Integrators who automate transport in hospitals, warehouses and workshops need a four-wheel indoor cargo robot. It walks behind one chosen member of staff and carries the goods that now go on a pushed trolley. It must not lose that person among others or need markings on the floor. Each site wants its own scanners, racks or bumpers. The integrator must be able to fix these anywhere round the body with hand tools, without drilling.

The robot works on dry, hard floors with door sills, lift gaps and ramps, and it turns round in corridors. A drink spilled over the load must not reach the electrics. If power fails, the robot must stay where it stands, yet one person must be able to free it and push it away. It must not be possible to drive it off in that freed state. Two people lift it into a van.

This is a middle-priced product: cost matters, but downtime on site matters more. The maker is a general machine builder with machining, sheet-metal, welding and printing capacity, and has the usual outside suppliers of castings, mouldings, coatings, electronics and catalogue parts.

| Need | Target or limit |
|---|---|
| Yearly volume | 20 |
| Payload, in crates or on at least four feet | 200 kg |
| Cargo space | one 600 × 400 × 320 mm crate; at least 130 litres |
| Outside, closed | at most 950 long, 800 wide, 900 high (mm) |
| Corridor in which it turns round | 1.2 m |
| Empty mass | 50 kg |
| Speed | 1.5 m/s |
| Loaded, it crosses | ramps of 1 in 12; sills of 10 mm |
| Holds loaded without power | 25 % slope; 15 % after any one brake fails |
| Hand force to free it | at most 80 N |
| Running time; charging | 3 h; 12 h overnight |

---

**What the floor asks of each wheel**

I allow 57 kg for the robot, so 257 kg or 2,520 N rolls when loaded, 630 N on each of four wheels. Rolling at 2 % takes 50 N. A 1 in 12 ramp adds 210 N, which makes 6.5 N m a wheel at 100 mm radius. A 10 mm sill asks about 630 N × 44 mm = 28 N m. Holding on a 25 % slope takes 610 N, or 15 N m a wheel.

**Four driven wheels, close together**

Two driven wheels with castors would turn more easily. But if only those two are braked, the slope asks 31 N m of each, and small castors catch on sills. I drive and brake all four, and steer by running the two sides at different speeds.

Skidding sideways then sets the peak. With side friction of 0.7, each wheel drags 440 N. At a wheelbase of 430 and a track of 666 mm, that takes 440 × 215/333 = 285 N, or 28 N m. A 600 mm wheelbase would need 40 N m. The price of the short base is pitching: with the centre of mass 500 mm up, the robot tips at 9.81 × 215/500 = 4.2 m/s². The drivers therefore ramp at no more than 1.5 m/s².

The wheels stand outside the body. Under it, 200 mm tyres would push the underside above 200 mm; here it is at 160.

**A body that the integrator can bolt to**

A welded or folded steel box would need drilling at each site. I use 20 mm T-slot profile in 6063-T6, sawn and drilled, with anchor connectors. The slots on the outside take accessories. At 20 robots a year this needs no tooling. The panels are laser-cut 5052 and stand in soft strips in the slots.

The body is 800 × 550 mm. A lower bay, 143 mm clear, holds the electrics, and the cargo space above has an opening of 760 × 510 mm.

The 4 mm deck rests on the middle rails and on two bearers. Half the payload at the middle of a bearer's 378 mm span gives at most 981 × 378/4 = 93 N m. On a section of about 730 mm³ that is 127 MPa. Without the props below, the span would be 760 mm and the stress 255 MPa, which is too much for this alloy. A foam gasket, squeezed from 4.2 to 3 mm, closes the gap between deck and walls.

**Hub motors and how they hang on**

A separate motor, gearbox and chain for each wheel would take room in the bay from the electrics. I buy sealed 300 W hub motors with a 5 to 1 planetary stage: 20 N m rated, 50 peak, and 860 degrees a second, which is 1.5 m/s. Turning on the spot draws about 16 A at 1.75 N m an ampere. The dual drivers give 15 A steadily and 30 at peak.

The one-sided axle is 20 mm tempered C45. In a loaded spin turn its clamp sees 630 N × 60 mm + 440 N × 100 mm = 82 N m. At the flat, with about 690 mm³, that is 120 MPa. There is no suspension, so an uneven floor can put the load on one diagonal and double this. The motor is rated for 150 kg a wheel, and the diagonal puts 128 kg on it, or 148 with a full crate pushed into a corner. That leaves hardly any margin, so its maker must confirm this load.

Each bracket is 5 mm S355, laser-cut and bent once. Its inner screws are pulled by about 0.95 kN each, so they pass through the members and floor into a steel backing plate and don't hang on slot lips. Dowels in the members' slots set the toe. The axle drops out of an open slot, so a wheel comes off with its cable and plug.

**Brakes that go on by themselves**

One spring acting through a shared linkage would be simpler, but one slack cable could then take force from the rest. Each cable disc caliper gets its own spring and plunger. A spring gives 98 N released and 89 N at the bite. After a fifth is lost in the housing and 10 N in the caliper, 61 N remains. The 66 mm lever and 36 mm ramp lead make 700 N of it, about 600 after friction. Two pad faces at 53 mm radius and 0.37 friction give 24 N m, and about 20 when worn.

One lever only presses the plungers back: 4 × 98 N × 48 mm = 19 N m, and about 2 more against its return spring. A 24 V actuator at 112 mm needs about 190 N for this and has 250. Without power its clutch frees the rod, the return spring swings the lever onto a rubber buffer, and the brakes go on.

By hand, the lever's end at 300 mm takes about 70 N and is held by a bolt that is pressed down by hand. While that bolt is down, a microswitch keeps the main contactor open.

**Finding the person**

A camera can confuse people and depends on light. I fit two ultra-wideband anchors on the front posts, 530 mm apart, which range to a wristband. Their cases are nylon, so the signal passes. Three ultrasonic sensors look forward.

**Power and cables**

A 36 V, 20 Ah pack feeds the drivers through a 60 A fuse, an isolator and the contactor. The stop button drops both contactor and brake actuator. Each motor cable runs through its hollow axle to a screw-lock plug under the floor. The brake cables stay below the floor, with bends of 50 mm radius.

**Building and reaching it**

The base frame comes first, then the floor and electrics, the hatch, the lower walls and the middle rails. Wheels and brake linkage follow from below. The cables are laid and tried while the bay is open from above. Deck, upper walls and lid close it. In service, the pack slides out through the rear hatch once its plugs and one retainer screw are undone.

The lid weighs on its hinges with 11 N m. Three friction hinges give 9 N m, so it stays put above 35 degrees and sinks shut below.

**Check against the brief**

- Volume of 20: met without moulds, but the panel strips, slot covers, hatch stops and lip have sections of their own. Printing them has to be priced against extrusion dies.
- Payload, 200 kg: not yet shown. Bearers reach 127 MPa and axles, at 148 kg a wheel, 275, against yields of about 170 and 430. The brackets' bending and the axles' fatigue must be worked out; the deck sheet and the whole frame are to be tested with a proof load.
- Cargo: met, 760 × 510 × 391 mm, about 150 litres against 130.
- Outside: met, 843 × 718 × 790 mm within 950 × 800 × 900.
- Corridor: met; the front corners sweep a circle of 1.02 m, within 1.2.
- Empty mass: missed, about 57 kg by adding up the pieces. Four motors and four brakes cost the difference. The 4.5 kg pack can come out before lifting, which leaves two people 26 kg each. Question to the buyer: will 57 kg do?
- Speed: met, 1.5 m/s.
- Ramp and sill: met, 6.5 and 28 N m against 20 rated and 50 peak. Beside the tyres, the hubs clear the floor by 20 mm. Into a lift gap of 35 mm, the most that EN 81-20 allows, a tyre sinks 1.5 mm.
- Slope: met by working once all four brakes are on, 15 N m needed against 20 with worn pads. With three brakes, 600 N stands against 370 on 15 %. At each start the controller tries the brakes against the motors.
- Hand release: to be tested. By working it takes 70 to 75 N, depending on where the hand grips, which leaves little for friction; past 80 N, the lever must grow longer. Pushing the robot takes 50 N on the level plus the drag of the motors, which have no freewheel; that is to be measured. The robot can't drive while released.
- Running time: to be tested. The pack allows 720/3 = 240 W; level rolling takes 75 W at the wheels.
- Charging: 20 Ah at 2 A is 10 h plus the taper; to be tested.
- Spills: to be tested. Left bare, the 2 mm gap over the hatch would let a drink into the bay, and the charge socket would take it onto its contacts. A lip in the middle rail's slot laps the hatch by 3 mm from inside, as the stops at its sides do by 6, and a rubber cap on a strap shuts the socket. The gap under the hatch stays open as a drain: what drips there falls into the bottom rail's slot and runs off through the posts' slots.
- Accessories without drilling: met, by the outside slots; the rails' ends are closed, so the nuts must be of the kind that turns in from the front. The forward slots of the two front posts are mostly taken by the anchors and their leads; there, the posts' side slots and the front rails serve instead.
- Following one person: needs no floor markings; to be tested among people.
- Safe stopping: missed. If power fails or the stop button is pressed on the move, all four brakes bite at once and can tip the robot, and the stop circuit isn't a rated one. What both need stands under the weak spots.
- Cost: not costed.
- Downtime: not shown. A wheel comes off by two caliper screws, four clamp screws and its plug, but repairs have yet to be timed.

Weak spots remain. Spin turns exceed the motors' rated torque, so they must be short. The brakes stop the loaded robot at 3.7 m/s², close to its tipping point of 4.2. A 200 kg crate that stands 80 mm too far forward lowers that point to about 3.0, so heavy goods belong low and in the middle. With 100 kg aboard, the same 960 N makes 6.1 m/s², which can tip it too. Rear brakes alone can't pitch it forward, so the front ones must bite a set time later, even if it still rolls: on a 25 % slope the rear pair has only 480 N against 610. So that it can't roll off from a halt meanwhile, all four must already be on whenever it stands on a slope. That delay has to be worked out and tried on ramps, and lengthens the loaded stop from full speed to at least 0.6 m. The buffer's landing force, about 1 kN by estimate, puts up to 20 N m on the lever gate's 20 × 3 mm leg. That is 670 MPa, and S355 yields at 355. The gate must become 5 mm thick, which brings it to 240, and needs a trial. The ultrasonic sensors and stop circuit are not rated safety functions, so the integrator must assess each site. The stop circuit must become a rated one that a safety scanner also trips, and the robot must not drive without that scanner; besides the scanner, this costs a second contactor and a safety relay that watches both.

Not yet in the model that follows:

- the delayed front brakes and the rated stop circuit, which hold up its release.
- the lever gate in 5 mm steel.

design.py (build123d, millimetres) builds the pieces and their assembly, and ends with product, the parts list, where each made piece names the folder of its shop programs. Its other words: bodies: what moves as one, the first standing still; joins: how the copies of a body hold; joints: a tree, each at 0 in the pose drawn; after: joints that move first; holds_by: the pair that keeps a setting, or hand, or load; stops: copies that meet at the end of a range; loops: pins that close a linkage; couples: gears, screws, belts and cables; followers: pushed along until they touch; rolls: how it runs on the floor; springs: their two ends; cables: drawn only; order: each copy with the way it comes from, and how far; show: about six seconds of the product at work; along: threaded on before the wire is fixed; carries: the load of its use; yearly: how many are made in a year; spec: the ratings, loads, sizes and flows of such a product; drives: what moves each axis; tools: tool points with their payload; unit: two parts of one bought reducer or screw. Part 1 of 4:

FILE: design.py
"""Four-wheel cargo follower: a T-slot box on four hub motors. It drives toward -x; the hatch is at the rear."""

import math
from collections import defaultdict

from build123d import *


# ---- Body
LENGTH, WIDTH, POST_LENGTH = 800, 550, 580
UNDERSIDE = 160
MIDDLE_Z = 335
PROFILE, PROFILE_R, CORE_HOLE = 20, 1.5, 4.2  # 20 series, slot 6, core for M5
SLOT, LIP, SLOT_INNER, SLOT_SIDE, SLOT_DEPTH, SLOT_FLOOR = 6.2, 1.8, 11, 3.4, 6, 5.8
EDGE_BREAK = 0.25  # on sawn and laser-cut edges that lie open to the hand
HALF = PROFILE / 2
POST_X, POST_Y = LENGTH / 2 - HALF, WIDTH / 2 - HALF
LONG_RAIL, CROSS_RAIL = LENGTH - 2 * PROFILE, WIDTH - 2 * PROFILE
BOTTOM_Z, RIM_Z = UNDERSIDE + HALF, UNDERSIDE + POST_LENGTH
TOP_Z, LID_Z = RIM_Z - HALF, RIM_Z + HALF
LOWER_BAY, UPPER_BAY = MIDDLE_Z - BOTTOM_Z - PROFILE, TOP_Z - MIDDLE_Z - PROFILE
LOWER_Z, UPPER_Z = (BOTTOM_Z + MIDDLE_Z) / 2, (MIDDLE_Z + TOP_Z) / 2
LID_FIELD = (LENGTH - 3 * PROFILE) / 2
ANCHOR_SET, ANCHOR_HOLE, KEY_HOLE = 24, 7, 4.5
ANCHOR_SCREW, ANCHOR_POINT, ANCHOR_DRAW = 8, 1, 0.4
PANEL, PANEL_LAP, PANEL_R = 2, 4.5, 2
STRIP_GROOVE, STRIP_BITE, STRIP_MOUTH, STRIP_BACK = 5, 0.15, 5.7, 6.1  # spread by a coated panel, a strip still slides in the slot
STOP_FIN, STOP_LENGTH, HATCH_LIP_FIN = 8, 134, 5  # the lip ends above the heads of the keepers' screws
CLEAR = {3: 3.4, 4: 4.5, 5: 5.5, 6: 6.6, 8: 9}
PITCH = {3: 0.5, 4: 0.7, 5: 0.8, 6: 1, 8: 1.25}

# ---- Wheels: geared hub motors, bought complete. In a wheel's own frame z runs outward along the axle from the tyre's middle, and y up.
WHEEL_X, WHEEL_Y, TYRE_R, TYRE_HALF = 215, 333, 100, 26
TREAD_DEPTH, TREAD_BLOCKS, TREAD_ARC = 3.5, 24, 10
TREAD_ROWS = ((-19, 19, 0), (26, 54, 0.5), (-54, -26, 0.5), (62, 82, 0), (-82, -62, 0))  # from and to round the crown, stagger
SHELL_R, SHELL_FACE, SHELL_BOSS_R, SHELL_BOSS_TOP, HUB_CAP_R, HUB_CAP, HUB_CAP_EYE = 75, 11.5, 17, 16.5, 10.5, 1, 8
SHELL_BACK, SHELL_BORE_R, SHELL_ROOM_R, SHELL_FLOOR, SHELL_CORNER = -31, 67, 64, 8, 4
TYRE_SEAT, TYRE_FLANGE_R, TYRE_FLANGE = (-21, 15), 80, 3  # the tyre is vulcanised onto this seat
TYRE_GROOVE_R, TYRE_GROOVE_Z = 72.5, (-13, -1)  # a rib of the tyre lies in it against the side force of skid turns
RIM_R, RIM_WIDTH, RIM_THICK, RIM_HUB_R, SPOKE_WIDTH, SPOKES, SPOKE_ANGLE = 61, 4, 4, 20.5, 4.5, 3, 80  # flat spokes
BEARINGS = {6902: (15, 28, 7), 6904: (20, 37, 9), 6803: (17, 26, 5)}  # all with rubber seals
OUTER_BEARING_Z, INNER_BEARING_Z, ROTOR_BEARING_Z = 7.5, -42.5, (-18.5, -13)
WAVE_WASHER, SEAL, SEAL_Z = (31, 36.5, 0.5), (20, 28, 4), -48.5  # the washer takes up the bearings' end float
COVER_RIM, COVER_FACE, COVER_FLOOR, COVER_SPIGOT_TOP, COVER_SPIGOT_WALL = -34, -36.5, -33.5, -29, 2.5
COVER_BOSS_R, COVER_BOLT_R, COVER_BOLTS, COVER_TAP = 27, 71, 6, 11
DISC_R, DISC_THICK, DISC_SEAT, DISC_PILOT_R, DISC_BOLT_R, DISC_BOLTS, DISC_TAP = 60, 2, -45.5, 16.5, 22, 6, 10  # six-bolt disc, 44 circle
DISC_WINDOW_R, DISC_WINDOW, DISC_WINDOW_ARC, DISC_VENT_R, DISC_VENT, DISC_VENTS = 36, 13, 28, 53, 4, 18
STATOR_R, STATOR_BORE_R, YOKE_R, SHOE_R, TEETH, TOOTH, SHOE = 60, 35, 41, 57.5, 27, 6, 11.5
STACK_Z, STACK, END_TURN, COIL_FROM, COIL_TO, COIL_WIDTH = -28, 14, 3, 43, 56.5, 9.6
STATOR_KEY, CARRIER_WEB, CARRIER_RIM_R, CARRIER_FLAT = (4, 2), (-25, -19.5), 31, 8.5  # a rib clocks the core, and a flat the carrier
HALL_R, HALL_ARC, HALL_THICK, HALL_SLOTS, HALL_LATCH = (45, 60), 90, 1.5, (17, 20, 23), (1.5, 2, 8)  # the latches stand in the stator's slots
MAGNETS, MAGNET_THICK, AIR_GAP, MAGNET_Z = 30, 2.5, 0.5, (-28.5, -13.5)
ROTOR_R, ROTOR_WEB, ROTOR_HUB_R, ROTOR_HOLE, ROTOR_HOLE_R = 66, (-10, -8), 17, 26, 41
SUN_TEETH, PLANET_TEETH, PLANETS, GEAR_Z, GEAR_GAP = 24, 48, 3, (-7, 1), 0.1  # module 1, steel
RING_TEETH, PLANET_R = SUN_TEETH + 2 * PLANET_TEETH, (SUN_TEETH + PLANET_TEETH) / 2
PLANET_PIN, SPIDER_Z, SPIDER_HUB_R, SPIDER_ARM, SPLINES, SPLINE = 10, (1.5, 6.5), 18, 18, 6, 4
AXLE_END, AXLE_GRIP_D, AXLE_COLLAR_D, AXLE_SEAT_D, AXLE_FLAT, FLAT_RUNOUT = -109, 20, 24, 20, 8.5, 12
CLAMP_END, AXLE_CLIP = -105, (19, 25, 1.2)  # a DIN 471 circlip stops the axle against the clamp's inner face
AXLE_BORE, LEAD_SLOT, LEAD_SLOT_Z, MOTOR_CABLE = 9, 6, (-33, -26), 7.5
BRACKET_FACE, BRACKET_THICK, BRACKET_R, BRACKET_X, BRACKET_DROP, BRACKET_CORNER = -55, 5, 7.5, (-64, 56), 26, 8
BRACKET_FOOT, BRACKET_SHOULDER = (-52, 36), 35
BRACKET_REACH, BRACKET_AXLE_SLOT, SLOT_BOLT_Z, THROUGH_BOLT_Z, BRACKET_KEY_HOLE = -153, 22, -88, -141, 6
DOWEL, DOWEL_LENGTH, DOWEL_HOLE, DOWEL_Z = 6, 10, 5.98, (-81, -141)
BRACKET_TOP, BRACKET_BACK = UNDERSIDE - TYRE_R, BRACKET_FACE - BRACKET_THICK
BLOCK_WIDTH, BLOCK_FOOT, BLOCK_CHAMFER, CAP_THICK = 50, -5, 6, 12
BLOCK_TOP = BRACKET_TOP - BRACKET_THICK
BLOCK_FACE_BOLTS, BLOCK_TOP_BOLTS, BLOCK_TAP = [(-14, 33), (14, 33)], [(-9, -92), (9, -92)], 13
CLAMP_BOLTS, CLAMP_TAP = [(x, z) for x in (-17.5, 17.5) for z in (-70, -95)], 17
CALIPER_R, CALIPER_ARC, CALIPER_OUT, CALIPER_BOSS, CALIPER_BOSS_ANGLES = (43, 66), (42, 76), -38.5, 13, (46, 72)
ARM_PIVOT, ARM_KNEE, ARM_TIP, ARM_HUB, ARM_END, ARM_Z = (44, 30), (55, -22), (47, -36), 16, 9, (-61, -57)  # the caliper's lever
CALIPER_JAW, CALIPER_BOLTS, CALIPER_FOOT, CALIPER_STOP_X, CALIPER_STOP = 20, [(30, 12), (30, -18)], 14, (14, 22), 10
BRAKE_PAD, PISTON_NECK, PISTON_Z, FIXED_PAD_GAP, MOVING_PAD_GAP, RAMP_LEAD = 15, 9, -53.5, 0.2, 0.3, 36  # a ball ramp drives the moving pad

# ---- Brake linkage, with heights from the frame's underside. Each caliper's wire is pulled by a spring of its own, behind a plunger;
# one lever, which an actuator holds, presses the four plungers back
BRAKE_SHEET, BRAKE_SHEET_R, BRAKE_HALF, BRAKE_FLANGE_X, BRAKE_Y, BRAKE_FLANGE_Y, BRAKE_DROP, BRAKE_BOLT_Y = 3, 4, 177, -185, (-102, 162), 55, 36, 92
BRAKE_WINDOWS, BRAKE_WINDOW_R = [((-150, -30), (-25, 135)), ((30, 150), (-75, 25)), ((30, 150), (80, 135))], 15
LEVER_Y, LEVER_Z, LEVER_WIDTH, LEVER_SWING = (-60, 300), (-35, -5), 15, 22
PIVOT, PIVOT_FLANGE, PIVOT_PLAY, PIVOT_FLOAT = 10, 16, 0.05, 0.2
CABLE_ARM, CABLE_Z, CABLE_BEND, WIRE, HOUSING = 48, (-13, -30), 50, 1.5, 5
ADJUSTER_THREAD, ADJUSTER_HEAD, ADJUSTER_OUT, ADJUSTER_NUT = 20, 12, 7, 3
SPRING_WIRE, SPRING_OUTER, SPRING_COILS, SPRING_FREE, SPRING_LENGTH = 1.6, 14, 30, 146, 62
PLUNGER_BORE, PLUNGER_PLAY, PLUNGER_LENGTH, PLUNGER_NOSE_R, PLUNGER_OUT = 14.5, 0.2, 45, 3, 5
NIPPLE_HOLE, NIPPLE_DEPTH, WIRE_HOLE = 6.5, 35, 3.5  # for the pear nipple of a bicycle's brake wire
SPRING_BLOCK_SIDE, SPRING_BLOCK_WIDTH, SPRING_BLOCK_HEIGHT, SPRING_BLOCK_WALL, SPRING_BLOCK_TAP = 9.5, 25, 40, 12, 8
SPRING_BLOCK_BOLTS = [(x, CABLE_ARM + 11) for x in (25, 115)]
RETURN_ARM, RETURN_Z, RETURN_WIRE, RETURN_OUTER, RETURN_COILS, RETURN_FREE = 70, -16, 1.4, 13, 50, 92
EYE, EYE_HOLE, EYE_THICK, EYE_OUT, EYE_THREAD, HOOK_OUT = 10, 5, 2, 6, 8, 7.5
PUSH_ARM, PUSH_Z, ROD, ROD_COLLAR, ROD_LENGTH, ROD_STROKE = 112, -18, 12, 15, 75, 50
ACTUATOR_TUBE, ACTUATOR_MOUTH, ACTUATOR_MOTOR, ACTUATOR_MOTOR_Y, ACTUATOR_MOTOR_END, ACTUATOR_GEARBOX = 20, -65, 26, 140, -95, 25
ACTUATOR_Z, ACTUATOR_BOLT_Y = -21, (109, 145)
GATE_SHEET, GATE_R, GATE_WIDTH, GATE_PLAY, GATE_FOOT, GATE_BOLT = 3, 4.5, 20, 2, 22, 16  # the lever's edge clears the gate's inside radius
GATE_X = (GATE_FOOT - WHEEL_X - BRACKET_X[0], LEVER_WIDTH / 2 + 2.5)  # its front foot butts against the wheel bracket
BUFFER_HEIGHT, BUFFER_SLOPE = 25, math.tan(math.radians(LEVER_SWING))
BUFFER_LENGTH = -GATE_X[0] - POST_Y * BUFFER_SLOPE - LEVER_WIDTH / 2 / math.cos(math.radians(LEVER_SWING))
LATCH_LIFT, LATCH_OVERTRAVEL, LATCH_THUMB, BLADE, KNOB_Y = 12, 10, 22, 14, (-2, 3)
LATCH_X = -LEVER_WIDTH / 2 - LATCH_OVERTRAVEL - BLADE / 2
SWITCH_SIZE, SWITCH_HOLE_PITCH, SWITCH_PIN, SWITCH_PIN_X, SWITCH_PIN_OUT, SWITCH_PRESSED = (28, 16, 10.3), (22.2, 10.3), 4, 5, 1.5, 2.5  # a V3 microswitch's sizes
SWITCH_FOOT = KNOB_Y[1] + LATCH_LIFT + SWITCH_PIN_OUT
SWITCH_Y, SWITCH_LEAD_X, SWITCH_PLATE_Y = SWITCH_FOOT + SWITCH_SIZE[1] / 2, 20, (-9, 38)
SWITCH_SCREWS = [(side * SWITCH_HOLE_PITCH[0] / 2, SWITCH_Y + side * SWITCH_HOLE_PITCH[1] / 2) for side in (-1, 1)]
BRAKE_INSIDE = -BRAKE_FLANGE_X - BRAKE_SHEET
RETURN_LENGTH = BRAKE_INSIDE - LEVER_WIDTH / 2 - 2 * HOOK_OUT
PIVOT_LENGTH = -BRAKE_SHEET - sum(LEVER_Z) / 2
SPRING_SEAT = LEVER_WIDTH / 2 + PLUNGER_LENGTH + SPRING_LENGTH
SPRING_BLOCK_X = (LEVER_WIDTH / 2 + PLUNGER_OUT, SPRING_SEAT + SPRING_BLOCK_WALL)
SPRING_BLOCK_Y = (CABLE_ARM - SPRING_BLOCK_SIDE, CABLE_ARM - SPRING_BLOCK_SIDE + SPRING_BLOCK_WIDTH)
SPRING_BLOCK_Z = (-BRAKE_SHEET - SPRING_BLOCK_HEIGHT, -BRAKE_SHEET)
ARM_RATIO = math.degrees(1 / (ARM_PIVOT[1] - ARM_TIP[1]))  # degrees of a caliper's lever for each mm of wire
ARM_TOUCH = 360 * MOVING_PAD_GAP / RAMP_LEAD

# ---- Base and deck
MEMBER_OFFSET, BEARER_Y = 36, 135
PROP_X = WHEEL_X - MEMBER_OFFSET + HALF
MEMBER_BOLT_X, MEMBER_DOWEL_X = MEMBER_OFFSET + HALF, MEMBER_OFFSET - HALF
FLOOR_THICK, FLOOR_LAP = 2, 3
FLOOR_Z = BOTTOM_Z + HALF
BAY_Z = FLOOR_Z + FLOOR_THICK
PROP_LENGTH, END_TAP = MIDDLE_Z - HALF - FLOOR_Z, 15
DECK_THICK, DECK_GAP, DECK_R, DECK_FINGER, DECK_FINGER_X = 4, 3, 1.5, 22, 340  # 3 from the walls, it laps 6 onto each middle rail
GASKET_THICK, GASKET_WIDTH = 4, 4.2
DECK_BOLTS = [(x, y) for y in (-BEARER_Y, BEARER_Y) for x in (-330, -110, 110, 330)]
PROPS = [(x, y) for x in (-PROP_X, PROP_X) for y in (-BEARER_Y, BEARER_Y)]
BACKING_Y, BACKING_LENGTH, BACKING_WIDTH, BACKING_THICK = WHEEL_Y + THROUGH_BOLT_Z, 2 * (MEMBER_OFFSET + PROFILE), 20, 5
BACKINGS = [(sx * WHEEL_X, sy * BACKING_Y) for sx in (-1, 1) for sy in (-1, 1)]
FLOOR_BOLTS, FLOOR_THROUGH = [[(x + side * reach, y) for x, y in BACKINGS for side in (-1, 1)] for reach in (MEMBER_DOWEL_X, MEMBER_BOLT_X)]
GROMMET_HOLE, GROMMET_LEAD, ANCHOR_GROMMET, BRAKE_GROMMET = 16, 3.5, (-340, 215), (-110, 215)
GROMMETS = [(ANCHOR_GROMMET[0], sy * ANCHOR_GROMMET[1]) for sy in (-1, 1)] + [BRAKE_GROMMET]
INLET, INLET_Y, INLET_TOP, INLET_NOSE, INLET_END, PLUG_THREAD, PLUG_LENGTH = 20, 160, 8, 16, -30, 8, 22  # each motor's socket in the floor, and its plug
INLETS = [(sx * WHEEL_X, sy * INLET_Y) for sx in (-1, 1) for sy in (-1, 1)]
CLINCH, STANDOFF_HOLE, STANDOFF_LENGTH, STUD_HOLE = {3: (4.2, 6.3, 1.5), 4: (5.4, 7.9, 2), 5: (6.4, 8.7, 2)}, 4.2, 10, 4  # a clinch nut's hole, body and height

# ---- Lid, hatch and fittings
HANDLE_PITCH, HANDLE_LENGTH, HANDLE_TOP, HANDLE_HEIGHT, HANDLE_WIDTH, HANDLE_FOOT = 90, 107, 75, 30, 16, 5
LID_HINGE_X = (-LONG_RAIL / 2, 0, LONG_RAIL / 2)  # the outer two are screwed to post and rail, and so keep the rail from twisting
LID_HINGE_LENGTH, LID_HINGE_OUT, LID_HINGE_BOLT, LID_OPEN, LEAF = 30, 6, HALF, 100, 3
STAY_PIVOT_Y, STAY_PIN_Y, STAY_WIDTH, STAY_THICK, STAY_PLAY = 140, 20, 20, 3, 0.4
STAY_BUSH, STAY_FLANGE, STAY_BUSH_LENGTH = 10, 16, 5
HATCH_THICK, HATCH_GAP, HATCH_R = 3, 2, 3
HATCH_HINGE_Y, HATCH_KNUCKLE, HATCH_LEAF, HATCH_BOLT, HATCH_BOLT_OUT, HATCH_OPEN = 200, 3, 1.5, 12, 15, 90
HINGE_FOOT, HINGE_FOOT_OUT, HINGE_BLOCK, HINGE_TAP = 3, 11, 44, 10
HATCH_FACE = POST_X + HATCH_THICK / 2
HATCH_AXIS_X, HATCH_AXIS_Z = HATCH_FACE - HATCH_THICK - HATCH_KNUCKLE, FLOOR_Z + HATCH_THICK + HATCH_KNUCKLE
HATCH_WIDTH, HATCH_HEIGHT = CROSS_RAIL - 2 * HATCH_GAP, MIDDLE_Z - HALF - HATCH_GAP - HATCH_AXIS_Z
RECESS, HATCH_RECESS = HALF - PANEL / 2, HALF - HATCH_THICK / 2
CATCH_Y, CATCH_BOLT, CATCH_LIFT, LUG_PLATE, BAR_WIDTH = 195, 24, 8, (60, 16), 21
KEEPER_WIDTH, KEEPER_HEIGHT, KEEPER_OUT, KEEPER_SCREWS = 30, 14, 11, [(-10, -19), (10, -19)]
PULL_Z, PULL_SIZE, PULL_FLOOR, GRIP_WIDTH, GRIP_Y, GRIP_TOP, GRIP_THICK = 294, (34, 56, 13), 3, 28, (-22, 24), 16, 4
GRIP_BOSS, GRIP_R, GRIP_CHAMFER, GRIP_SCREWS, GRIP_TAP = 20, 3, 1, [(-7, 14), (7, 14)], 7.5
METER_X, METER_SCREWS, METER_LEAD_Y, METER_LEAD_HOLE = 322, [(-13, -16), (13, -16)], -17, 6
METER_BUSH, METER_BUSH_END = 11, -RECESS - PANEL - 2  # lines the panel's hole, which passes the leads' plug
METER_Y, METER_BAR_Y, METER_WIDTH, METER_FACE, METER_WALL = (-22, -11), -4, 34, 9, 2
BUTTON_Z, POWER_X, STOP_X, JACK_X = 252, 255, 318, 196
POWER_HOLE, STOP_HOLE, JACK_HOLE, BUTTON_DEPTH = 22, 16, 8, 36  # 22 and 16 mm panel switches, M8 socket
SOCKET_CAP_REACH, SOCKET_CAP_STUD = 16, 5  # from the charge socket to the stud of its cap's strap
SONAR_Y, SONAR_HOLE, SONAR_DEPTH = (-170, 0, 170), 18, 30  # M18 sensors
CASE_Z, CASE_OUT, CASE_Y, CASE_R, CASE_WALL, CASE_LID, CASE_EAR_Y = 598, 32, (-20, 18), 25, 2.5, 2, 25.5
CASE_FIELD, PULL_NOTCH = 0.8, (4, 7, 3)  # the sunk field in the case's side; from, to and depth of the notch under the pull
CASE_SCREWS = [(12, 6), (12, 26)]  # up, out
CASE_TONGUE, CASE_TONGUE_LENGTH, SLOT_COVER_LENGTH = [(2.8, 0), (2.8, -2.1), (4.8, -2.1), (4.8, -3.6), (3.2, -5.2)], 22, 400

# ---- Electrics on the bay's floor
BATTERY_X, BATTERY_SIZE, BATTERY_PLUG_Y = 50, (260, 150, 75), 45
LOOP_WIDTH, LOOP_OUT, LOOP_Z, WEBBING = 66, 36, (42, 62), 1.5  # the pack's pull loop
SHEET, SHEET_R = 2, 2
TRAY_WIDTH, TRAY_END, TRAY_STOP = 208, 340, 25
STRAP_X, STRAP_WIDTH, STRAP_BOLT_Y, STRAP_PLAY, PAD_THICK, PAD_LENGTH = (110, 290), 25, 93, 0.5, 3, 130
STRAP_HEIGHT = BATTERY_SIZE[2] + PAD_THICK + STRAP_PLAY  # the pack slides under the pads, which only stop it from jumping
RETAINER_WIDTH, RETAINER_HEIGHT, RETAINER_BOLT, RETAINER_PAD, RETAINER_SQUEEZE = 40, 30, 17, (36, 22), 1
BATTERY_REAR = BATTERY_X + BATTERY_SIZE[0]
RETAINER_X = BATTERY_REAR + PAD_THICK - RETAINER_SQUEEZE
TRAY_BOLTS = [(x, sy * STRAP_BOLT_Y) for x in STRAP_X for sy in (-1, 1)] + [(RETAINER_X + RETAINER_BOLT, 0)]
EAR, TERMINAL_Z, HARNESS_Z = 3, 22, 243
UNITS = {  # where each copy stands (x, y, turn), and its screw holes
    "Motor driver": ([(0, -190, 0), (0, 190, 180)], [(x, y) for x in (-69, 69) for y in (-41, 41)]),
    "Contactor": ([(-60, 70, 0)], [(-37, 0), (37, 0)]),
    "Converter": ([(-62, -75, 0)], [(-41, 0), (41, 0)]),
    "Distribution block": ([(0, 0, 0)], [(-27, 0), (27, 0)]),
    "Fuse holder": ([(350, 141, 0)], [(-20, 0), (20, 0)]),
    "Charge fuse": ([(340, -150, 0)], [(-15, 0), (15, 0)]),
    "Tap fuse block": ([(-70, 0, 0)], [(0, -25), (0, 25)]),
    "Isolator": ([(299, 205, 0)], [(0, -33), (0, 33)]),
}
UNIT_BOLTS = [(x + u * math.cos(math.radians(turn)), y + v * math.cos(math.radians(turn)))
              for spots, holes in UNITS.values() for x, y, turn in spots for u, v in holes]
HINGE_BOLTS = [(HATCH_AXIS_X - HINGE_FOOT_OUT, sy * HATCH_HINGE_Y + d) for sy in (-1, 1) for d in (-HATCH_BOLT, HATCH_BOLT)]
CLINCH_NUTS = UNIT_BOLTS + TRAY_BOLTS
BOARD_X, BOARD_SIZE, BOARD_R, BOARD_THICK, BOARD_HOLE = -180, (130, 110), 3, 1.6, 3.2
BOARD_HOLES = [(x, y) for x in (-59, 0, 59) for y in (-49, 49)]
BOARD_Z = FLOOR_Z + STANDOFF_LENGTH
SOCKETS = {  # keyed sockets on the controller board
    "left anchor": (-46, -47), "charger": (-31, -47), "battery": (-11, -47),
    "left driver": (14, -47), "stop": (29, -47), "supply": (44, -47),
    "right anchor": (-46, 47), "right driver": (-28, 47), "brake": (-10, 47),
    "release": (14, 47), "contactor": (29, 47), "precharge": (44, 47),
    "left sonar": (-58, -22), "middle sonar": (-58, 0), "right sonar": (-58, 22), "meter": (58, -24),
}

ON_BASE = (Align.CENTER, Align.CENTER, Align.MIN)


def level(z):
    return Plane.XY.offset(z)


def polar(r, angle):
    return r * math.cos(math.radians(angle)), r * math.sin(math.radians(angle))


def sector(r0, r1, a0, a1):
    """Part of a ring between two radii and two angles."""
    with BuildSketch() as shape:
        with BuildLine():
            inner = ThreePointArc(*[polar(r0, a) for a in (a0, (a0 + a1) / 2, a1)])
            outer = ThreePointArc(*[polar(r1, a) for a in (a0, (a0 + a1) / 2, a1)])
            Line(inner @ 0, outer @ 0)
            Line(inner @ 1, outer @ 1)
        make_face()
    return shape.sketch


def span(x, y):
    """A rectangle between two x and two y."""
    with BuildSketch() as shape:
        with Locations((sum(x) / 2, sum(y) / 2)):
            Rectangle(x[1] - x[0], y[1] - y[0])
    return shape.sketch


def block(x, y, z, mode=Mode.ADD):
    """Adds or cuts a box between two x, two y and two z."""
    extrude(level(z[0]) * span(x, y), amount=z[1] - z[0], mode=mode)


def turned(points):
    """A half section (radius, z), to revolve about z."""
    with BuildSketch(Plane.XZ) as shape:
        with BuildLine():
            Polyline(*points, close=True)
        make_face()
    return shape.sketch


def tapped(plane, spots, size, depth):
    """Blind tapped holes into a face: the thread, three more pitches of core hole, and the drill's point."""
    core = size - PITCH[size]
    bottom = depth + 3 * PITCH[size]
    with BuildPart(mode=Mode.PRIVATE) as tool:
        revolve(turned([(0, 0), (size / 2, 0), (size / 2, -depth), (core / 2, -depth), (core / 2, -bottom), (0, -bottom - 0.3 * core)]), Axis.Z)
    add([plane * Pos(*spot) * tool.part for spot in spots], mode=Mode.SUBTRACT)


# ---------------------------------------------------------------- Profiles

def slot_outline():
    """One T-slot, open toward +y."""
    side = [(SLOT / 2, HALF), (SLOT / 2, HALF - LIP), (SLOT_INNER / 2, HALF - LIP), (SLOT_INNER / 2, HALF - SLOT_SIDE), (SLOT_FLOOR / 2, HALF - SLOT_DEPTH)]
    return [(-x, y) for x, y in side] + side[::-1]


def profile_section(cells=1):
    """20 x 20, or with two cells 40 x 20."""
    centres = [(PROFILE * (k - (cells - 1) / 2), 0) for k in range(cells)]
    with BuildSketch() as section:
        RectangleRounded(PROFILE * cells, PROFILE, PROFILE_R)
        with Locations(*[Pos(c) * Rot(Z=a) for c in centres for a in (0, 180)], Pos(centres[0]) * Rot(Z=90), Pos(centres[-1]) * Rot(Z=-90)):
            Polygon(*slot_outline(), align=None, mode=Mode.SUBTRACT)
        with Locations(*centres):
            Circle(CORE_HOLE / 2, mode=Mode.SUBTRACT)
        if cells == 2:
            void = [(3, -8.2), (3, -5.9), (6, -2.9), (6, 2.9), (3, 5.9), (3, 8.2)]
            Polygon(*void, *[(-x, -y) for x, y in void], align=None, mode=Mode.SUBTRACT)
    return section.sketch


def anchor_holes(length, across=0):
    return [(across, along, ANCHOR_HOLE) for along in (ANCHOR_SET, length - ANCHOR_SET)]


PROP_HOLES = [(HALF, CROSS_RAIL / 2 + sy * BEARER_Y, CLEAR[5]) for sy in (-1, 1)]
THROUGH_HOLES = [(-HALF, CROSS_RAIL / 2 + sy * BACKING_Y, CLEAR[5]) for sy in (-1, 1)]
PROFILES = {  # length, cells, cross holes (across, along, diameter), tapped ends
    "Post": (POST_LENGTH, 1, [], []),
    "Long rail": (LONG_RAIL, 1, anchor_holes(LONG_RAIL), []),
    "Cross rail": (CROSS_RAIL, 1, anchor_holes(CROSS_RAIL), []),
    "Outer member": (CROSS_RAIL, 2, anchor_holes(CROSS_RAIL, -HALF) + THROUGH_HOLES, []),
    "Inner member": (CROSS_RAIL, 2, anchor_holes(CROSS_RAIL, -HALF) + THROUGH_HOLES + PROP_HOLES, []),
    "Deck prop": (PROP_LENGTH, 1, [(0, PROP_LENGTH - ANCHOR_SET, ANCHOR_HOLE)], [0]),
    "Lid rail": (LENGTH, 1, [(0, z, KEY_HOLE) for z in (HALF, LENGTH / 2, LENGTH - HALF)], []),
    "Lid bar": (CROSS_RAIL, 1, [], [0, CROSS_RAIL]),
}


def profile(name, open_ends=False):
    """A length of profile along z; its cross holes run along y."""
    length, cells, holes, ends = PROFILES[name]
    with BuildPart() as bar:
        extrude(profile_section(cells), amount=length)
        if open_ends:
            chamfer([edge for end in bar.faces().filter_by(Axis.Z) for edge in end.outer_wire().edges()], EDGE_BREAK)
        for across, along, diameter in holes:
            with Locations((across, 0, along)):
                Cylinder(diameter / 2, PROFILE, rotation=(90, 0, 0), mode=Mode.SUBTRACT)
        for end in ends:
            with Locations((0, 0, end)):
                Cylinder(5 / 2, 2 * END_TAP, mode=Mode.SUBTRACT)
    return bar.part


def make_post():
    return profile("Post", open_ends=True)


def make_long_rail():
    return profile("Long rail")


def make_cross_rail():
    return profile("Cross rail")


def make_outer_member():
    return profile("Outer member")


def make_inner_member():
    return profile("Inner member")


def make_deck_prop():
    return profile("Deck prop")


def make_lid_rail():
    return profile("Lid rail", open_ends=True)


def make_lid_bar():
    return profile("Lid bar")


# ---------------------------------------------------------------- Panels and their strips

STRIPS = {LONG_RAIL: "Long strip", CROSS_RAIL: "Cross strip", UPPER_BAY: "Upper strip", LOWER_BAY: "Lower strip", LID_FIELD: "Lid strip"}
STRIP_SIDE = [(PANEL / 2, STRIP_GROOVE), (PANEL / 2 - STRIP_BITE, 0), (STRIP_MOUTH / 2, 0), (STRIP_BACK / 2, SLOT_DEPTH - 0.4), (STRIP_BACK / 2 - 0.4, SLOT_DEPTH)]
STRIP_OUTLINE = STRIP_SIDE + [(-x, y) for x, y in STRIP_SIDE[::-1]]
STOP_LEG = [(4.3, -1), (4.3, 0), (SLOT / 2, 0), (SLOT / 2, LIP), (SLOT / 2 + 0.3, LIP), (2.8, 3.3), (2.1, 3.3), (2.1, 0)]  # barbed, to snap into a slot
SLOT_COVER_OUTLINE = STOP_LEG + [(-x, y) for x, y in STOP_LEG[::-1]]
STOP_OUTLINE, HATCH_LIP_OUTLINE = [SLOT_COVER_OUTLINE + [(-SLOT / 2, -1), (-SLOT / 2, -fin), (-HATCH_THICK / 2, -fin), (-HATCH_THICK / 2, -1)]
                                   for fin in (STOP_FIN, HATCH_LIP_FIN)]


def strip(length, outline=STRIP_OUTLINE):
    """A plastic section along z; y runs from the profile's face into its slot."""
    with BuildPart() as part:
        with BuildSketch():
            Polygon(*outline, align=None)
        extrude(amount=length)
    return part.part


def make_long_strip():
    return strip(LONG_RAIL)


def make_cross_strip():
    return strip(CROSS_RAIL)


def make_upper_strip():
    return strip(UPPER_BAY)


def make_lower_strip():
    return strip(LOWER_BAY)


def make_lid_strip():
    return strip(LID_FIELD)


def make_hatch_stop():
    return strip(STOP_LENGTH, STOP_OUTLINE)


def make_hatch_lip():
    """Closes the gap over the hatch, from one stop's fin to the other's."""
    return strip(CROSS_RAIL - 2 * STOP_FIN, HATCH_LIP_OUTLINE)


def make_slot_cover():
    """Shuts an anchor's lead into the post's slot."""
    return strip(SLOT_COVER_LENGTH, SLOT_COVER_OUTLINE)


def panel(width, height, holes=()):
    """A sheet for an opening of that size, with round holes (x, y, diameter)."""
    with BuildPart() as part:
        with BuildSketch():
            RectangleRounded(width + 2 * PANEL_LAP, height + 2 * PANEL_LAP, PANEL_R)
            for x, y, diameter in holes:
                with Locations((x, y)):
                    Circle(diameter / 2, mode=Mode.SUBTRACT)
        extrude(amount=PANEL)
    return part.part


def make_side_panel():
    return panel(LONG_RAIL, UPPER_BAY)


def make_end_panel():
    return panel(CROSS_RAIL, UPPER_BAY)


def make_lid_panel():
    return panel(LID_FIELD, CROSS_RAIL)


def make_bay_panel():
    return panel(LONG_RAIL, LOWER_BAY, [(-SWITCH_LEAD_X, BOTTOM_Z + SWITCH_Y - LOWER_Z, GROMMET_HOLE)])


def make_control_panel():
    row = [(x, BUTTON_Z - LOWER_Z, d + 0.3) for x, d in ((POWER_X, POWER_HOLE), (STOP_X, STOP_HOLE), (JACK_X, JACK_HOLE))]
    row.append((JACK_X - SOCKET_CAP_REACH, BUTTON_Z - LOWER_Z, SOCKET_CAP_STUD))
    return panel(LONG_RAIL, LOWER_BAY, row + [(METER_X, MIDDLE_Z + METER_LEAD_Y - LOWER_Z, METER_BUSH + 1)])


def make_front_panel():
    return panel(CROSS_RAIL, LOWER_BAY, [(y, 0, SONAR_HOLE + 0.3) for y in SONAR_Y])


# ---------------------------------------------------------------- Floor, deck and battery tray

def make_floor():
    with BuildPart() as part:
        with BuildSketch():
            Rectangle(LONG_RAIL + 2 * FLOOR_LAP, CROSS_RAIL + 2 * FLOOR_LAP)
            with GridLocations(2 * POST_X, 2 * POST_Y, 2, 2):
                RectangleRounded(PROFILE + 2, PROFILE + 2, PROFILE_R, mode=Mode.SUBTRACT)
            with Locations(*PROPS):
                RectangleRounded(PROFILE + 1, PROFILE + 1, PROFILE_R, mode=Mode.SUBTRACT)
            for spots, diameter in ((GROMMETS, GROMMET_HOLE), (INLETS, INLET + 0.4), (CLINCH_NUTS, CLINCH[4][0]), (FLOOR_BOLTS + HINGE_BOLTS, CLEAR[4]),
                                    (FLOOR_THROUGH, CLEAR[6]), ([(BOARD_X + x, y) for x, y in BOARD_HOLES], STANDOFF_HOLE)):
                with Locations(*spots):
                    Circle(diameter / 2, mode=Mode.SUBTRACT)
        extrude(amount=FLOOR_THICK)
    return part.part


def make_backing_plate():
    """Lies on the floor across both members, and takes a wheel bracket's two through bolts."""
    with BuildPart() as part:
        Box(BACKING_LENGTH, BACKING_WIDTH, BACKING_THICK, align=ON_BASE)
        for reach, diameter in ((MEMBER_BOLT_X, 5), (MEMBER_DOWEL_X, CLEAR[4])):
            with GridLocations(2 * reach, 0, 2, 1):
                Hole(diameter / 2)
    return part.part


def cargo_outline(inset):
    """The cargo space from above, that far inside its walls and posts."""
    with BuildSketch() as shape:
        Rectangle(2 * (POST_X - inset) - PANEL, 2 * (POST_Y - inset) - PANEL)
        with GridLocations(2 * POST_X, 2 * POST_Y, 2, 2):
            RectangleRounded(PROFILE + 2 * inset, PROFILE + 2 * inset, PROFILE_R + inset, mode=Mode.SUBTRACT)
    return shape.sketch


def make_deck():
    """Lies on the two bearers and on all four middle rails. Tilted both ways, it comes out through the top."""
    with BuildPart() as part:
        with BuildSketch() as plan:
            add(cargo_outline(DECK_GAP))
            fillet([v for v in plan.vertices() if abs(v.X) > LONG_RAIL / 2 + DECK_GAP or abs(v.Y) > CROSS_RAIL / 2 + DECK_GAP], DECK_R)
            with GridLocations(2 * DECK_FINGER_X, 0, 2, 1):
                Circle(DECK_FINGER / 2, mode=Mode.SUBTRACT)
        extrude(amount=DECK_THICK)
        with Locations(*[(x, y, DECK_THICK) for x, y in DECK_BOLTS]):
            CounterSinkHole(CLEAR[4] / 2, 9 / 2, counter_sink_angle=90)
    return part.part


def make_deck_gasket():
    """Is pressed into the gap between the deck and the walls once both stand, and is squeezed there by three tenths."""
    with BuildPart() as part:
        with BuildSketch():
            add(cargo_outline(0))
            add(cargo_outline(GASKET_WIDTH), mode=Mode.SUBTRACT)
        extrude(amount=GASKET_THICK)
    return part.part


def bent(points, thickness, radius):
    """The edge of a bent sheet, from the corners of its middle line."""
    with BuildSketch() as shape:
        with BuildLine():
            middle = FilletPolyline(*points, radius=radius + thickness / 2)
            ends = [middle @ t for t in (0, 1)]
        path = Wire(middle.edges())
        sides = [path.offset_2d(thickness / 2, side=side, closed=False) for side in (Side.LEFT, Side.RIGHT)]
        tips = [[min((w @ 0, w @ 1), key=lambda p: (p - end).length) for w in sides] for end in ends]
        make_face([*sides[0].edges(), *sides[1].edges(), *[Edge.make_line(*tip) for tip in tips]])
    return shape.sketch


def make_battery_tray():
    stop_x = BATTERY_X - SHEET / 2
    with BuildPart() as part:
        extrude(Plane.XZ * bent([(stop_x, TRAY_STOP), (stop_x, SHEET / 2), (TRAY_END, SHEET / 2)], SHEET, SHEET_R), amount=TRAY_WIDTH / 2, both=True)
        with Locations(*[(x, y, SHEET) for x, y in TRAY_BOLTS]):
            Hole(CLEAR[4] / 2)
    return part.part


HATS = {  # thickness, bend radius, inside width, inside height, length over the feet, width of the strip, between the screws
    "Battery strap": (SHEET, SHEET_R, BATTERY_SIZE[1] + 2 * STRAP_PLAY, STRAP_HEIGHT, TRAY_WIDTH, STRAP_WIDTH, 2 * STRAP_BOLT_Y),
    "Lever gate": (GATE_SHEET, GATE_R, GATE_X[1] - GATE_X[0], GATE_PLAY - LEVER_Z[0], GATE_X[1] - GATE_X[0] + 2 * GATE_FOOT, GATE_WIDTH, GATE_X[1] - GATE_X[0] + 2 * GATE_BOLT),
}


def hat(name):
    """A strip along y, bent to a hat, with its feet on z = 0."""
    thick, radius, inside, height, length, width, screws_apart = HATS[name]
    leg, low, high = (inside + thick) / 2, thick / 2, height + thick / 2
    side = [(length / 2, low), (leg, low), (leg, high)]
    with BuildPart() as part:
        extrude(Plane.YZ * bent(side + [(-y, z) for y, z in side[::-1]], thick, radius), amount=width / 2, both=True)
        with Locations((0, -screws_apart / 2, thick), (0, screws_apart / 2, thick)):
            Hole(CLEAR[4] / 2)
    return part.part


def make_battery_strap():
    return hat("Battery strap")


def make_battery_pad():
    with BuildPart() as part:
        with BuildSketch():
            RectangleRounded(STRAP_WIDTH - 2, PAD_LENGTH, 2)
        extrude(amount=PAD_THICK)
    return part.part


def make_battery_retainer():
    with BuildPart() as part:
        edge = bent([(SHEET / 2, RETAINER_HEIGHT), (SHEET / 2, SHEET / 2), (TRAY_END - RETAINER_X, SHEET / 2)], SHEET, SHEET_R)
        extrude(Plane.XZ * edge, amount=RETAINER_WIDTH / 2, both=True)
        with Locations((RETAINER_BOLT, 0, SHEET)):
            Hole(CLEAR[4] / 2)
    return part.part


def make_retainer_pad():
    with BuildPart() as part:
        with BuildSketch():
            RectangleRounded(*RETAINER_PAD, 2)
        extrude(amount=PAD_THICK)
    return part.part


def make_controller_board():
    with BuildPart() as part:
        with BuildSketch():
            RectangleRounded(*BOARD_SIZE, BOARD_R)
            with Locations(*BOARD_HOLES):
                Circle(BOARD_HOLE / 2, mode=Mode.SUBTRACT)
        extrude(amount=BOARD_THICK)
    return part.part


# ---------------------------------------------------------------- Wheel drive

SLOT_BOLTS, THROUGH_BOLTS = [[(x, z) for x in (-MEMBER_BOLT_X, MEMBER_BOLT_X)] for z in (SLOT_BOLT_Z, THROUGH_BOLT_Z)]
BRACKET_BOLTS = SLOT_BOLTS + THROUGH_BOLTS
BRACKET_KEY_HOLES = [(x, CROSS_RAIL / 2 - ANCHOR_SET - WHEEL_Y) for x in (-MEMBER_BOLT_X, MEMBER_BOLT_X)]  # to the members' anchor screws
DOWELS = [(MEMBER_DOWEL_X, z) for z in DOWEL_Z] + [(-MEMBER_DOWEL_X, DOWEL_Z[0])]  # in the members' slots: two set the toe, one spaces the pair
COVER_BOLT_SPOTS = [polar(COVER_BOLT_R, k * 360 / COVER_BOLTS) for k in range(COVER_BOLTS)]
DISC_BOLT_SPOTS = [polar(DISC_BOLT_R, k * 360 / DISC_BOLTS) for k in range(DISC_BOLTS)]
PLANET_SPOTS = [polar(PLANET_R, k * 360 / PLANETS) for k in range(PLANETS)]
DISC_BACK = DISC_SEAT - DISC_THICK
BREAK = 0.5  # lead-in on seats, spigots and shaft ends


def bracket_outline(top):
    """The upright from its foot up to that height: slotted so that the axle drops out, and cut back for the caliper's lever."""
    (front, rear), (toe, heel), relief = BRACKET_X, BRACKET_FOOT, ARM_HUB + 2
    with BuildSketch() as shape:
        Polygon((toe, -BRACKET_DROP), (heel, -BRACKET_DROP), (heel, ARM_PIVOT[1]), (rear, ARM_PIVOT[1]), (rear, top), (front, top), (front, BRACKET_SHOULDER), align=None)
        fillet(shape.vertices().group_by(Axis.Y)[0], BRACKET_CORNER)
        SlotCenterPoint((rear, ARM_PIVOT[1]), ARM_PIVOT, relief, mode=Mode.SUBTRACT)
        SlotCenterPoint((0, -BRACKET_DROP), (0, 0), BRACKET_AXLE_SLOT, mode=Mode.SUBTRACT)
    return shape.sketch


def make_wheel_bracket():
    upright, top = BRACKET_FACE - BRACKET_THICK / 2, BRACKET_TOP - BRACKET_THICK / 2
    with BuildPart() as part:
        edge = bent([(-BRACKET_DROP, upright), (top, upright), (top, BRACKET_REACH)], BRACKET_THICK, BRACKET_R)
        extrude(Plane.YZ * edge, amount=-BRACKET_X[0], both=True)
        extrude(level(BRACKET_REACH) * bracket_outline(BRACKET_TOP), amount=BRACKET_FACE - BRACKET_REACH, mode=Mode.INTERSECT)
        fillet(part.edges().filter_by(Axis.Y).group_by(Axis.Z)[0], BRACKET_CORNER)
        with BuildSketch(level(BRACKET_FACE)):
            with Locations(*BLOCK_FACE_BOLTS):
                Circle(CLEAR[6] / 2)
            with Locations(*CALIPER_BOLTS):
                Circle(CLEAR[5] / 2)
        extrude(amount=-BRACKET_THICK, mode=Mode.SUBTRACT)
        with BuildSketch(Plane.XZ.offset(-BRACKET_TOP)):
            for spots, diameter in ((BRACKET_BOLTS, CLEAR[5]), (BLOCK_TOP_BOLTS, CLEAR[6]), (BRACKET_KEY_HOLES, BRACKET_KEY_HOLE), (DOWELS, DOWEL_HOLE)):
                with Locations(*spots):
                    Circle(diameter / 2)
        extrude(amount=BRACKET_THICK, mode=Mode.SUBTRACT)
    return part.part


def make_axle_block():
    """Upper half of the axle clamp; it also braces the bracket's bend."""
    with BuildPart() as part:
        block((-BLOCK_WIDTH / 2, BLOCK_WIDTH / 2), (BLOCK_FOOT, BLOCK_TOP), (CLAMP_END, BRACKET_BACK))
        chamfer(part.edges().filter_by(Axis.X).group_by(Axis.Y)[-1].sort_by(Axis.Z)[-1], BLOCK_CHAMFER)
        with BuildSketch(level(CLAMP_END)):
            with Locations((0, -AXLE_GRIP_D / 2)):
                SlotCenterToCenter(AXLE_GRIP_D, AXLE_GRIP_D, rotation=90)
        extrude(amount=BRACKET_BACK - CLAMP_END, mode=Mode.SUBTRACT)
        tapped(Plane.XZ.offset(-BLOCK_FOOT), CLAMP_BOLTS, 8, CLAMP_TAP)
        tapped(level(BRACKET_BACK), BLOCK_FACE_BOLTS, 6, BLOCK_TAP)
        tapped(Plane((0, BLOCK_TOP, 0), x_dir=(-1, 0, 0), z_dir=(0, 1, 0)), BLOCK_TOP_BOLTS, 6, BLOCK_TAP)
    return part.part


def make_axle_cap():
    """Bears on the axle's flat, and so takes the motor's reaction."""
    with BuildPart() as part:
        block((-BLOCK_WIDTH / 2, BLOCK_WIDTH / 2), (-AXLE_FLAT - CAP_THICK, -AXLE_FLAT), (CLAMP_END, BRACKET_BACK))
        with BuildSketch(Plane.XZ.offset(AXLE_FLAT)):
            with Locations(*CLAMP_BOLTS):
                Circle(CLEAR[8] / 2)
        extrude(amount=CAP_THICK, mode=Mode.SUBTRACT)
    return part.part


def splines():
    """The section on which the planet carrier sits."""
    with BuildSketch() as shape:
        with PolarLocations(0, SPLINES // 2):
            Rectangle(AXLE_SEAT_D, SPLINE)
        Circle(BEARINGS[6803][0] / 2, mode=Mode.INTERSECT)
        Circle(BEARINGS[6902][0] / 2)
    return shape.sketch


def make_axle():
    """It has no shoulder between its bearing and the clamp, where it is bent most, and its flat runs out in a radius."""
    grip, collar, seat, groove = AXLE_GRIP_D / 2 - 0.02, AXLE_COLLAR_D / 2, AXLE_SEAT_D / 2, AXLE_CLIP[0] / 2
    inner, rotor, outer = [BEARINGS[size][0] / 2 for size in (6904, 6803, 6902)]
    shoulder, tip, clip = INNER_BEARING_Z + BEARINGS[6904][2], OUTER_BEARING_Z + BEARINGS[6902][2], CLAMP_END - AXLE_CLIP[2]
    with BuildPart() as part:
        revolve(turned([
            (grip - BREAK, AXLE_END), (grip, AXLE_END + BREAK), (grip, clip), (groove, clip), (groove, CLAMP_END), (grip, CLAMP_END), (grip, BRACKET_BACK),
            (inner, SEAL_Z), (inner, shoulder), (collar, shoulder),
            (collar, CARRIER_WEB[0]), (seat, CARRIER_WEB[0]), (seat, ROTOR_BEARING_Z[0]), (rotor, ROTOR_BEARING_Z[0]), (rotor, SPIDER_Z[0]), (outer, SPIDER_Z[0]),
            (outer, tip - BREAK), (outer - BREAK, tip), (0, tip), (0, LEAD_SLOT_Z[1]), (AXLE_BORE / 2, LEAD_SLOT_Z[1]), (AXLE_BORE / 2, AXLE_END + BREAK),
            (AXLE_BORE / 2 + BREAK, AXLE_END)]), Axis.Z)
        extrude(level(SPIDER_Z[0]) * splines(), amount=OUTER_BEARING_Z - SPIDER_Z[0])
        with BuildSketch(Plane.YZ):
            SlotCenterPoint((-AXLE_FLAT - FLAT_RUNOUT, AXLE_END), (-AXLE_FLAT - FLAT_RUNOUT, BRACKET_BACK), 2 * FLAT_RUNOUT)
        extrude(amount=AXLE_GRIP_D, both=True, mode=Mode.SUBTRACT)
        block((-seat, seat), (CARRIER_FLAT, seat), (CARRIER_WEB[0], ROTOR_BEARING_Z[0]), Mode.SUBTRACT)
        block((-LEAD_SLOT / 2, LEAD_SLOT / 2), (0, collar), LEAD_SLOT_Z, Mode.SUBTRACT)
    return part.part


def make_axle_clip():
    """Open toward the flat."""
    bore, outside, thick = AXLE_CLIP
    with BuildPart() as part:
        extrude(level(CLAMP_END - thick) * sector(bore / 2, outside / 2, -65, 245), amount=thick, dir=(0, 0, 1))
    return part.part


def stator_bore():
    width, height = STATOR_KEY
    with BuildSketch() as shape:
        Circle(STATOR_BORE_R)
        add(span((0, STATOR_BORE_R + height), (-width / 2, width / 2)))
    return shape.sketch


def make_stator_carrier():
    with BuildPart() as part:
        with BuildSketch(level(STACK_Z)):
            add(stator_bore())
            Circle(CARRIER_RIM_R, mode=Mode.SUBTRACT)
        extrude(amount=STACK)
        with BuildSketch(level(CARRIER_WEB[0])):
            Circle(CARRIER_RIM_R)
            Circle(AXLE_SEAT_D / 2, mode=Mode.SUBTRACT)
            add(span((-AXLE_SEAT_D / 2, AXLE_SEAT_D / 2), (CARRIER_FLAT, AXLE_SEAT_D)))
        extrude(amount=CARRIER_WEB[1] - CARRIER_WEB[0])
    return part.part

def tyre_seat():
    """The corners of the shell's outside under the tyre, from the rim ring to the inner flange."""
    (inner, outer), (low, high) = TYRE_SEAT, TYRE_GROOVE_Z
    return [(RIM_R, outer), (SHELL_R, outer), (SHELL_R, high), (TYRE_GROOVE_R, high), (TYRE_GROOVE_R, low), (SHELL_R, low), (SHELL_R, inner), (TYRE_FLANGE_R, inner)]


def seat_corner(section):
    return section.vertices().sort_by_distance((SHELL_R, TYRE_SEAT[1], 0))[0]


def make_hub_shell():
    """Closed on its outer face, over the bearing and the axle's tip."""
    seat, end, flange = BEARINGS[6902][1] / 2, OUTER_BEARING_Z + BEARINGS[6902][2], TYRE_SEAT[0] - TYRE_FLANGE
    with BuildPart() as part:
        with BuildSketch(Plane.XZ) as section:
            Polygon((0, SHELL_BOSS_TOP), (SHELL_BOSS_R, SHELL_BOSS_TOP), (SHELL_BOSS_R, SHELL_FACE), (RIM_R, SHELL_FACE), *tyre_seat(),
                    (TYRE_FLANGE_R, flange), (SHELL_R, flange), (SHELL_R, SHELL_BACK),
                    (SHELL_BORE_R, SHELL_BACK), (SHELL_BORE_R, GEAR_Z[1]), (SHELL_ROOM_R, GEAR_Z[1]), (SHELL_ROOM_R, SHELL_FLOOR), (seat, SHELL_FLOOR), (seat, end),
                    (seat - 2, end), (seat - 2, end + BREAK), (0, end + BREAK), align=None)
            fillet(seat_corner(section), SHELL_CORNER)
        revolve(axis=Axis.Z)
        tapped(Plane((0, 0, SHELL_BACK), x_dir=(1, 0, 0), z_dir=(0, 0, -1)), COVER_BOLT_SPOTS, 4, COVER_TAP)
    return part.part


def make_hub_cap():
    with BuildPart() as part:
        with Locations((0, 0, SHELL_BOSS_TOP)):
            Cylinder(HUB_CAP_R, HUB_CAP, align=ON_BASE)
        chamfer(part.edges().group_by(Axis.Z)[-1], BREAK)
        Hole(HUB_CAP_EYE / 2)
    return part.part


def make_hub_cover():
    """With the six screws that hold it to the shell, which the motor's maker fits and seals"""
    seat, seal, shoulder, dish = BEARINGS[6904][1] / 2, SEAL[1] / 2, INNER_BEARING_Z - WAVE_WASHER[2], SHELL_BORE_R - COVER_SPIGOT_WALL
    with BuildPart() as part:
        revolve(turned([
            (seal, SEAL_Z), (DISC_PILOT_R - BREAK, SEAL_Z), (DISC_PILOT_R, SEAL_Z + BREAK), (DISC_PILOT_R, DISC_SEAT), (COVER_BOSS_R, DISC_SEAT), (COVER_BOSS_R, COVER_FACE),
            (dish, COVER_FACE), (SHELL_BORE_R, COVER_RIM), (SHELL_R - BREAK, COVER_RIM), (SHELL_R, COVER_RIM + BREAK), (SHELL_R, SHELL_BACK), (SHELL_BORE_R, SHELL_BACK),
            (SHELL_BORE_R, COVER_SPIGOT_TOP), (dish, COVER_SPIGOT_TOP), (dish, COVER_FLOOR + 2), (dish - 2, COVER_FLOOR), (seat, COVER_FLOOR), (seat, shoulder),
            (seal, shoulder)]), Axis.Z)
        with Locations(*[Pos(x, y, COVER_RIM) * Rot(X=180) for x, y in COVER_BOLT_SPOTS]):
            add(screw("Button screw M4x12"))
        with Locations(*[(x, y, DISC_SEAT) for x, y in DISC_BOLT_SPOTS]):
            Cylinder(5 / 2, DISC_TAP, align=ON_BASE, mode=Mode.SUBTRACT)
    return part.part


def make_rim_flange():
    """The bright ring, spokes and hub ring on the shell's face."""
    with BuildPart() as part:
        with BuildSketch(level(SHELL_FACE)) as web:
            Circle(RIM_R)
            Circle(RIM_R - RIM_WIDTH, mode=Mode.SUBTRACT)
            Circle(RIM_HUB_R)
            with PolarLocations(0, SPOKES, start_angle=SPOKE_ANGLE):
                Rectangle(RIM_R - RIM_WIDTH / 2, SPOKE_WIDTH, align=(Align.MIN, Align.CENTER))
            fillet([v for v in web.vertices() if math.hypot(v.X, v.Y) < RIM_R - 1], 2)
            Circle(SHELL_BOSS_R, mode=Mode.SUBTRACT)
        extrude(amount=RIM_THICK)
    return part.part


def make_brake_disc():
    with BuildPart() as part:
        with BuildSketch(level(DISC_BACK)):
            Circle(DISC_R)
            Circle(DISC_PILOT_R + 0.1, mode=Mode.SUBTRACT)
            with Locations(*DISC_BOLT_SPOTS):
                Circle(CLEAR[5] / 2, mode=Mode.SUBTRACT)
            with PolarLocations(DISC_VENT_R, DISC_VENTS):
                Circle(DISC_VENT / 2, mode=Mode.SUBTRACT)
            window = Edge.make_circle(DISC_WINDOW_R, start_angle=-DISC_WINDOW_ARC / 2, end_angle=DISC_WINDOW_ARC / 2)
            with PolarLocations(0, DISC_BOLTS, start_angle=180 / DISC_BOLTS):
                SlotArc(window, DISC_WINDOW, mode=Mode.SUBTRACT)
        extrude(amount=DISC_THICK)
    return part.part


def make_hall_board():
    angles, top, (deep, wide, high) = [(slot + 0.5) * 360 / TEETH for slot in HALL_SLOTS], STACK_Z - END_TURN, HALL_LATCH
    with BuildPart() as part:
        extrude(level(top - HALL_THICK) * sector(*HALL_R, angles[1] - HALL_ARC / 2, angles[1] + HALL_ARC / 2), amount=HALL_THICK)
        with Locations(*[Rot(Z=angle) * Pos((SHOE_R + STATOR_R) / 2, 0, top) for angle in angles]):
            Box(deep, wide, high, align=ON_BASE)
    return part.part


def make_tyre():
    crown, carcass = TYRE_R - TYRE_HALF, TYRE_HALF - TREAD_DEPTH
    with BuildPart() as part:
        Torus(crown, carcass)
        knobs = []
        for start, end, stagger in TREAD_ROWS:
            knob = revolve(Plane.XZ * Pos(crown, 0) * sector(carcass - 3, TYRE_HALF, start, end), Axis.Z, TREAD_ARC, mode=Mode.PRIVATE)
            knobs += [Rot(Z=(k + stagger) * 360 / TREAD_BLOCKS - TREAD_ARC / 2) * knob for k in range(TREAD_BLOCKS)]
        add(knobs)
        with BuildSketch(Plane.XZ) as hub:
            Polygon((0, TYRE_HALF), (RIM_R, TYRE_HALF), *tyre_seat(), (TYRE_FLANGE_R, -TYRE_HALF), (0, -TYRE_HALF), align=None)
            fillet(seat_corner(hub), SHELL_CORNER)
        revolve(axis=Axis.Z, mode=Mode.SUBTRACT)
    return part.part


def make_stator_core():
    with BuildPart() as part:
        with BuildSketch(level(STACK_Z)):
            Circle(YOKE_R)
            shoe = math.degrees(SHOE / 2 / STATOR_R)
            with PolarLocations(0, TEETH):
                Rectangle(SHOE_R + 1, TOOTH, align=(Align.MIN, Align.CENTER))
                add(sector(SHOE_R, STATOR_R, -shoe, shoe))
            add(stator_bore(), mode=Mode.SUBTRACT)
        extrude(amount=STACK)
    return part.part


def make_winding():
    """A coil on each tooth, the ring of links between them, and the three phases' way into the axle."""
    with BuildPart() as coil:
        with BuildSketch(Plane.YZ.offset(COIL_FROM)):
            with Locations((0, STACK_Z + STACK / 2)):
                SlotOverall(STACK + 2 * END_TURN, COIL_WIDTH, rotation=90)
                Rectangle(TOOTH, STACK, mode=Mode.SUBTRACT)
        extrude(amount=COIL_TO - COIL_FROM)
    with BuildPart() as part:
        with BuildSketch(level(STACK_Z - END_TURN + 0.3)):
            Circle(COIL_FROM + 1)
            Circle(YOKE_R - 3, mode=Mode.SUBTRACT)
            add(span((0.5 - LEAD_SLOT / 2, LEAD_SLOT / 2 - 0.5), (-2, YOKE_R)))
        extrude(amount=END_TURN - 0.7)
        with PolarLocations(0, TEETH):
            add(coil.part)
    return part.part


def make_magnet_ring():
    face = STATOR_R + AIR_GAP
    with BuildPart() as part:
        with BuildSketch(level(MAGNET_Z[0])):
            Circle(ROTOR_R)
            Circle(face + MAGNET_THICK, mode=Mode.SUBTRACT)
        extrude(amount=ROTOR_WEB[0] - MAGNET_Z[0])
        with BuildSketch(level(MAGNET_Z[0])), PolarLocations(0, MAGNETS):
            add(sector(face, face + MAGNET_THICK + 1, -160 / MAGNETS, 160 / MAGNETS))
        extrude(amount=MAGNET_Z[1] - MAGNET_Z[0])
    return part.part


# The gears are drawn to their pitch circles, without teeth, and the planets stand still on their pins

def make_rotor_bell():
    """Carries the magnet ring on two bearings, and ends in the sun gear."""
    (low, high), seat, sun, bore = ROTOR_WEB, BEARINGS[6803][1] / 2, SUN_TEETH / 2 - GEAR_GAP, BEARINGS[6803][0] / 2 + 0.3
    with BuildPart() as part:
        revolve(turned([(seat, ROTOR_BEARING_Z[0]), (ROTOR_HUB_R, ROTOR_BEARING_Z[0]), (ROTOR_HUB_R, low), (ROTOR_R, low), (ROTOR_R, high), (ROTOR_HUB_R, high),
                        (ROTOR_HUB_R, GEAR_Z[0] - 0.2), (sun, GEAR_Z[0] - 0.2), (sun, GEAR_Z[1]), (bore, GEAR_Z[1]), (bore, high + 0.3), (seat - 1.5, high + 0.3),
                        (seat - 1.5, high), (seat, high)]), Axis.Z)
        with Locations((0, 0, high)), PolarLocations(ROTOR_HOLE_R, 6):
            Hole(ROTOR_HOLE / 2)
    return part.part


def make_planet_gear():
    (low, high), rim, bore = GEAR_Z, PLANET_TEETH / 2 - GEAR_GAP, (PLANET_PIN + GEAR_GAP) / 2
    with BuildPart() as part:
        revolve(turned([(bore, low), (rim, low), (rim, high), (rim - 4, high), (rim - 4, low + 3), (bore + 3, low + 3), (bore + 3, high), (bore, high)]), Axis.Z)
    return part.part
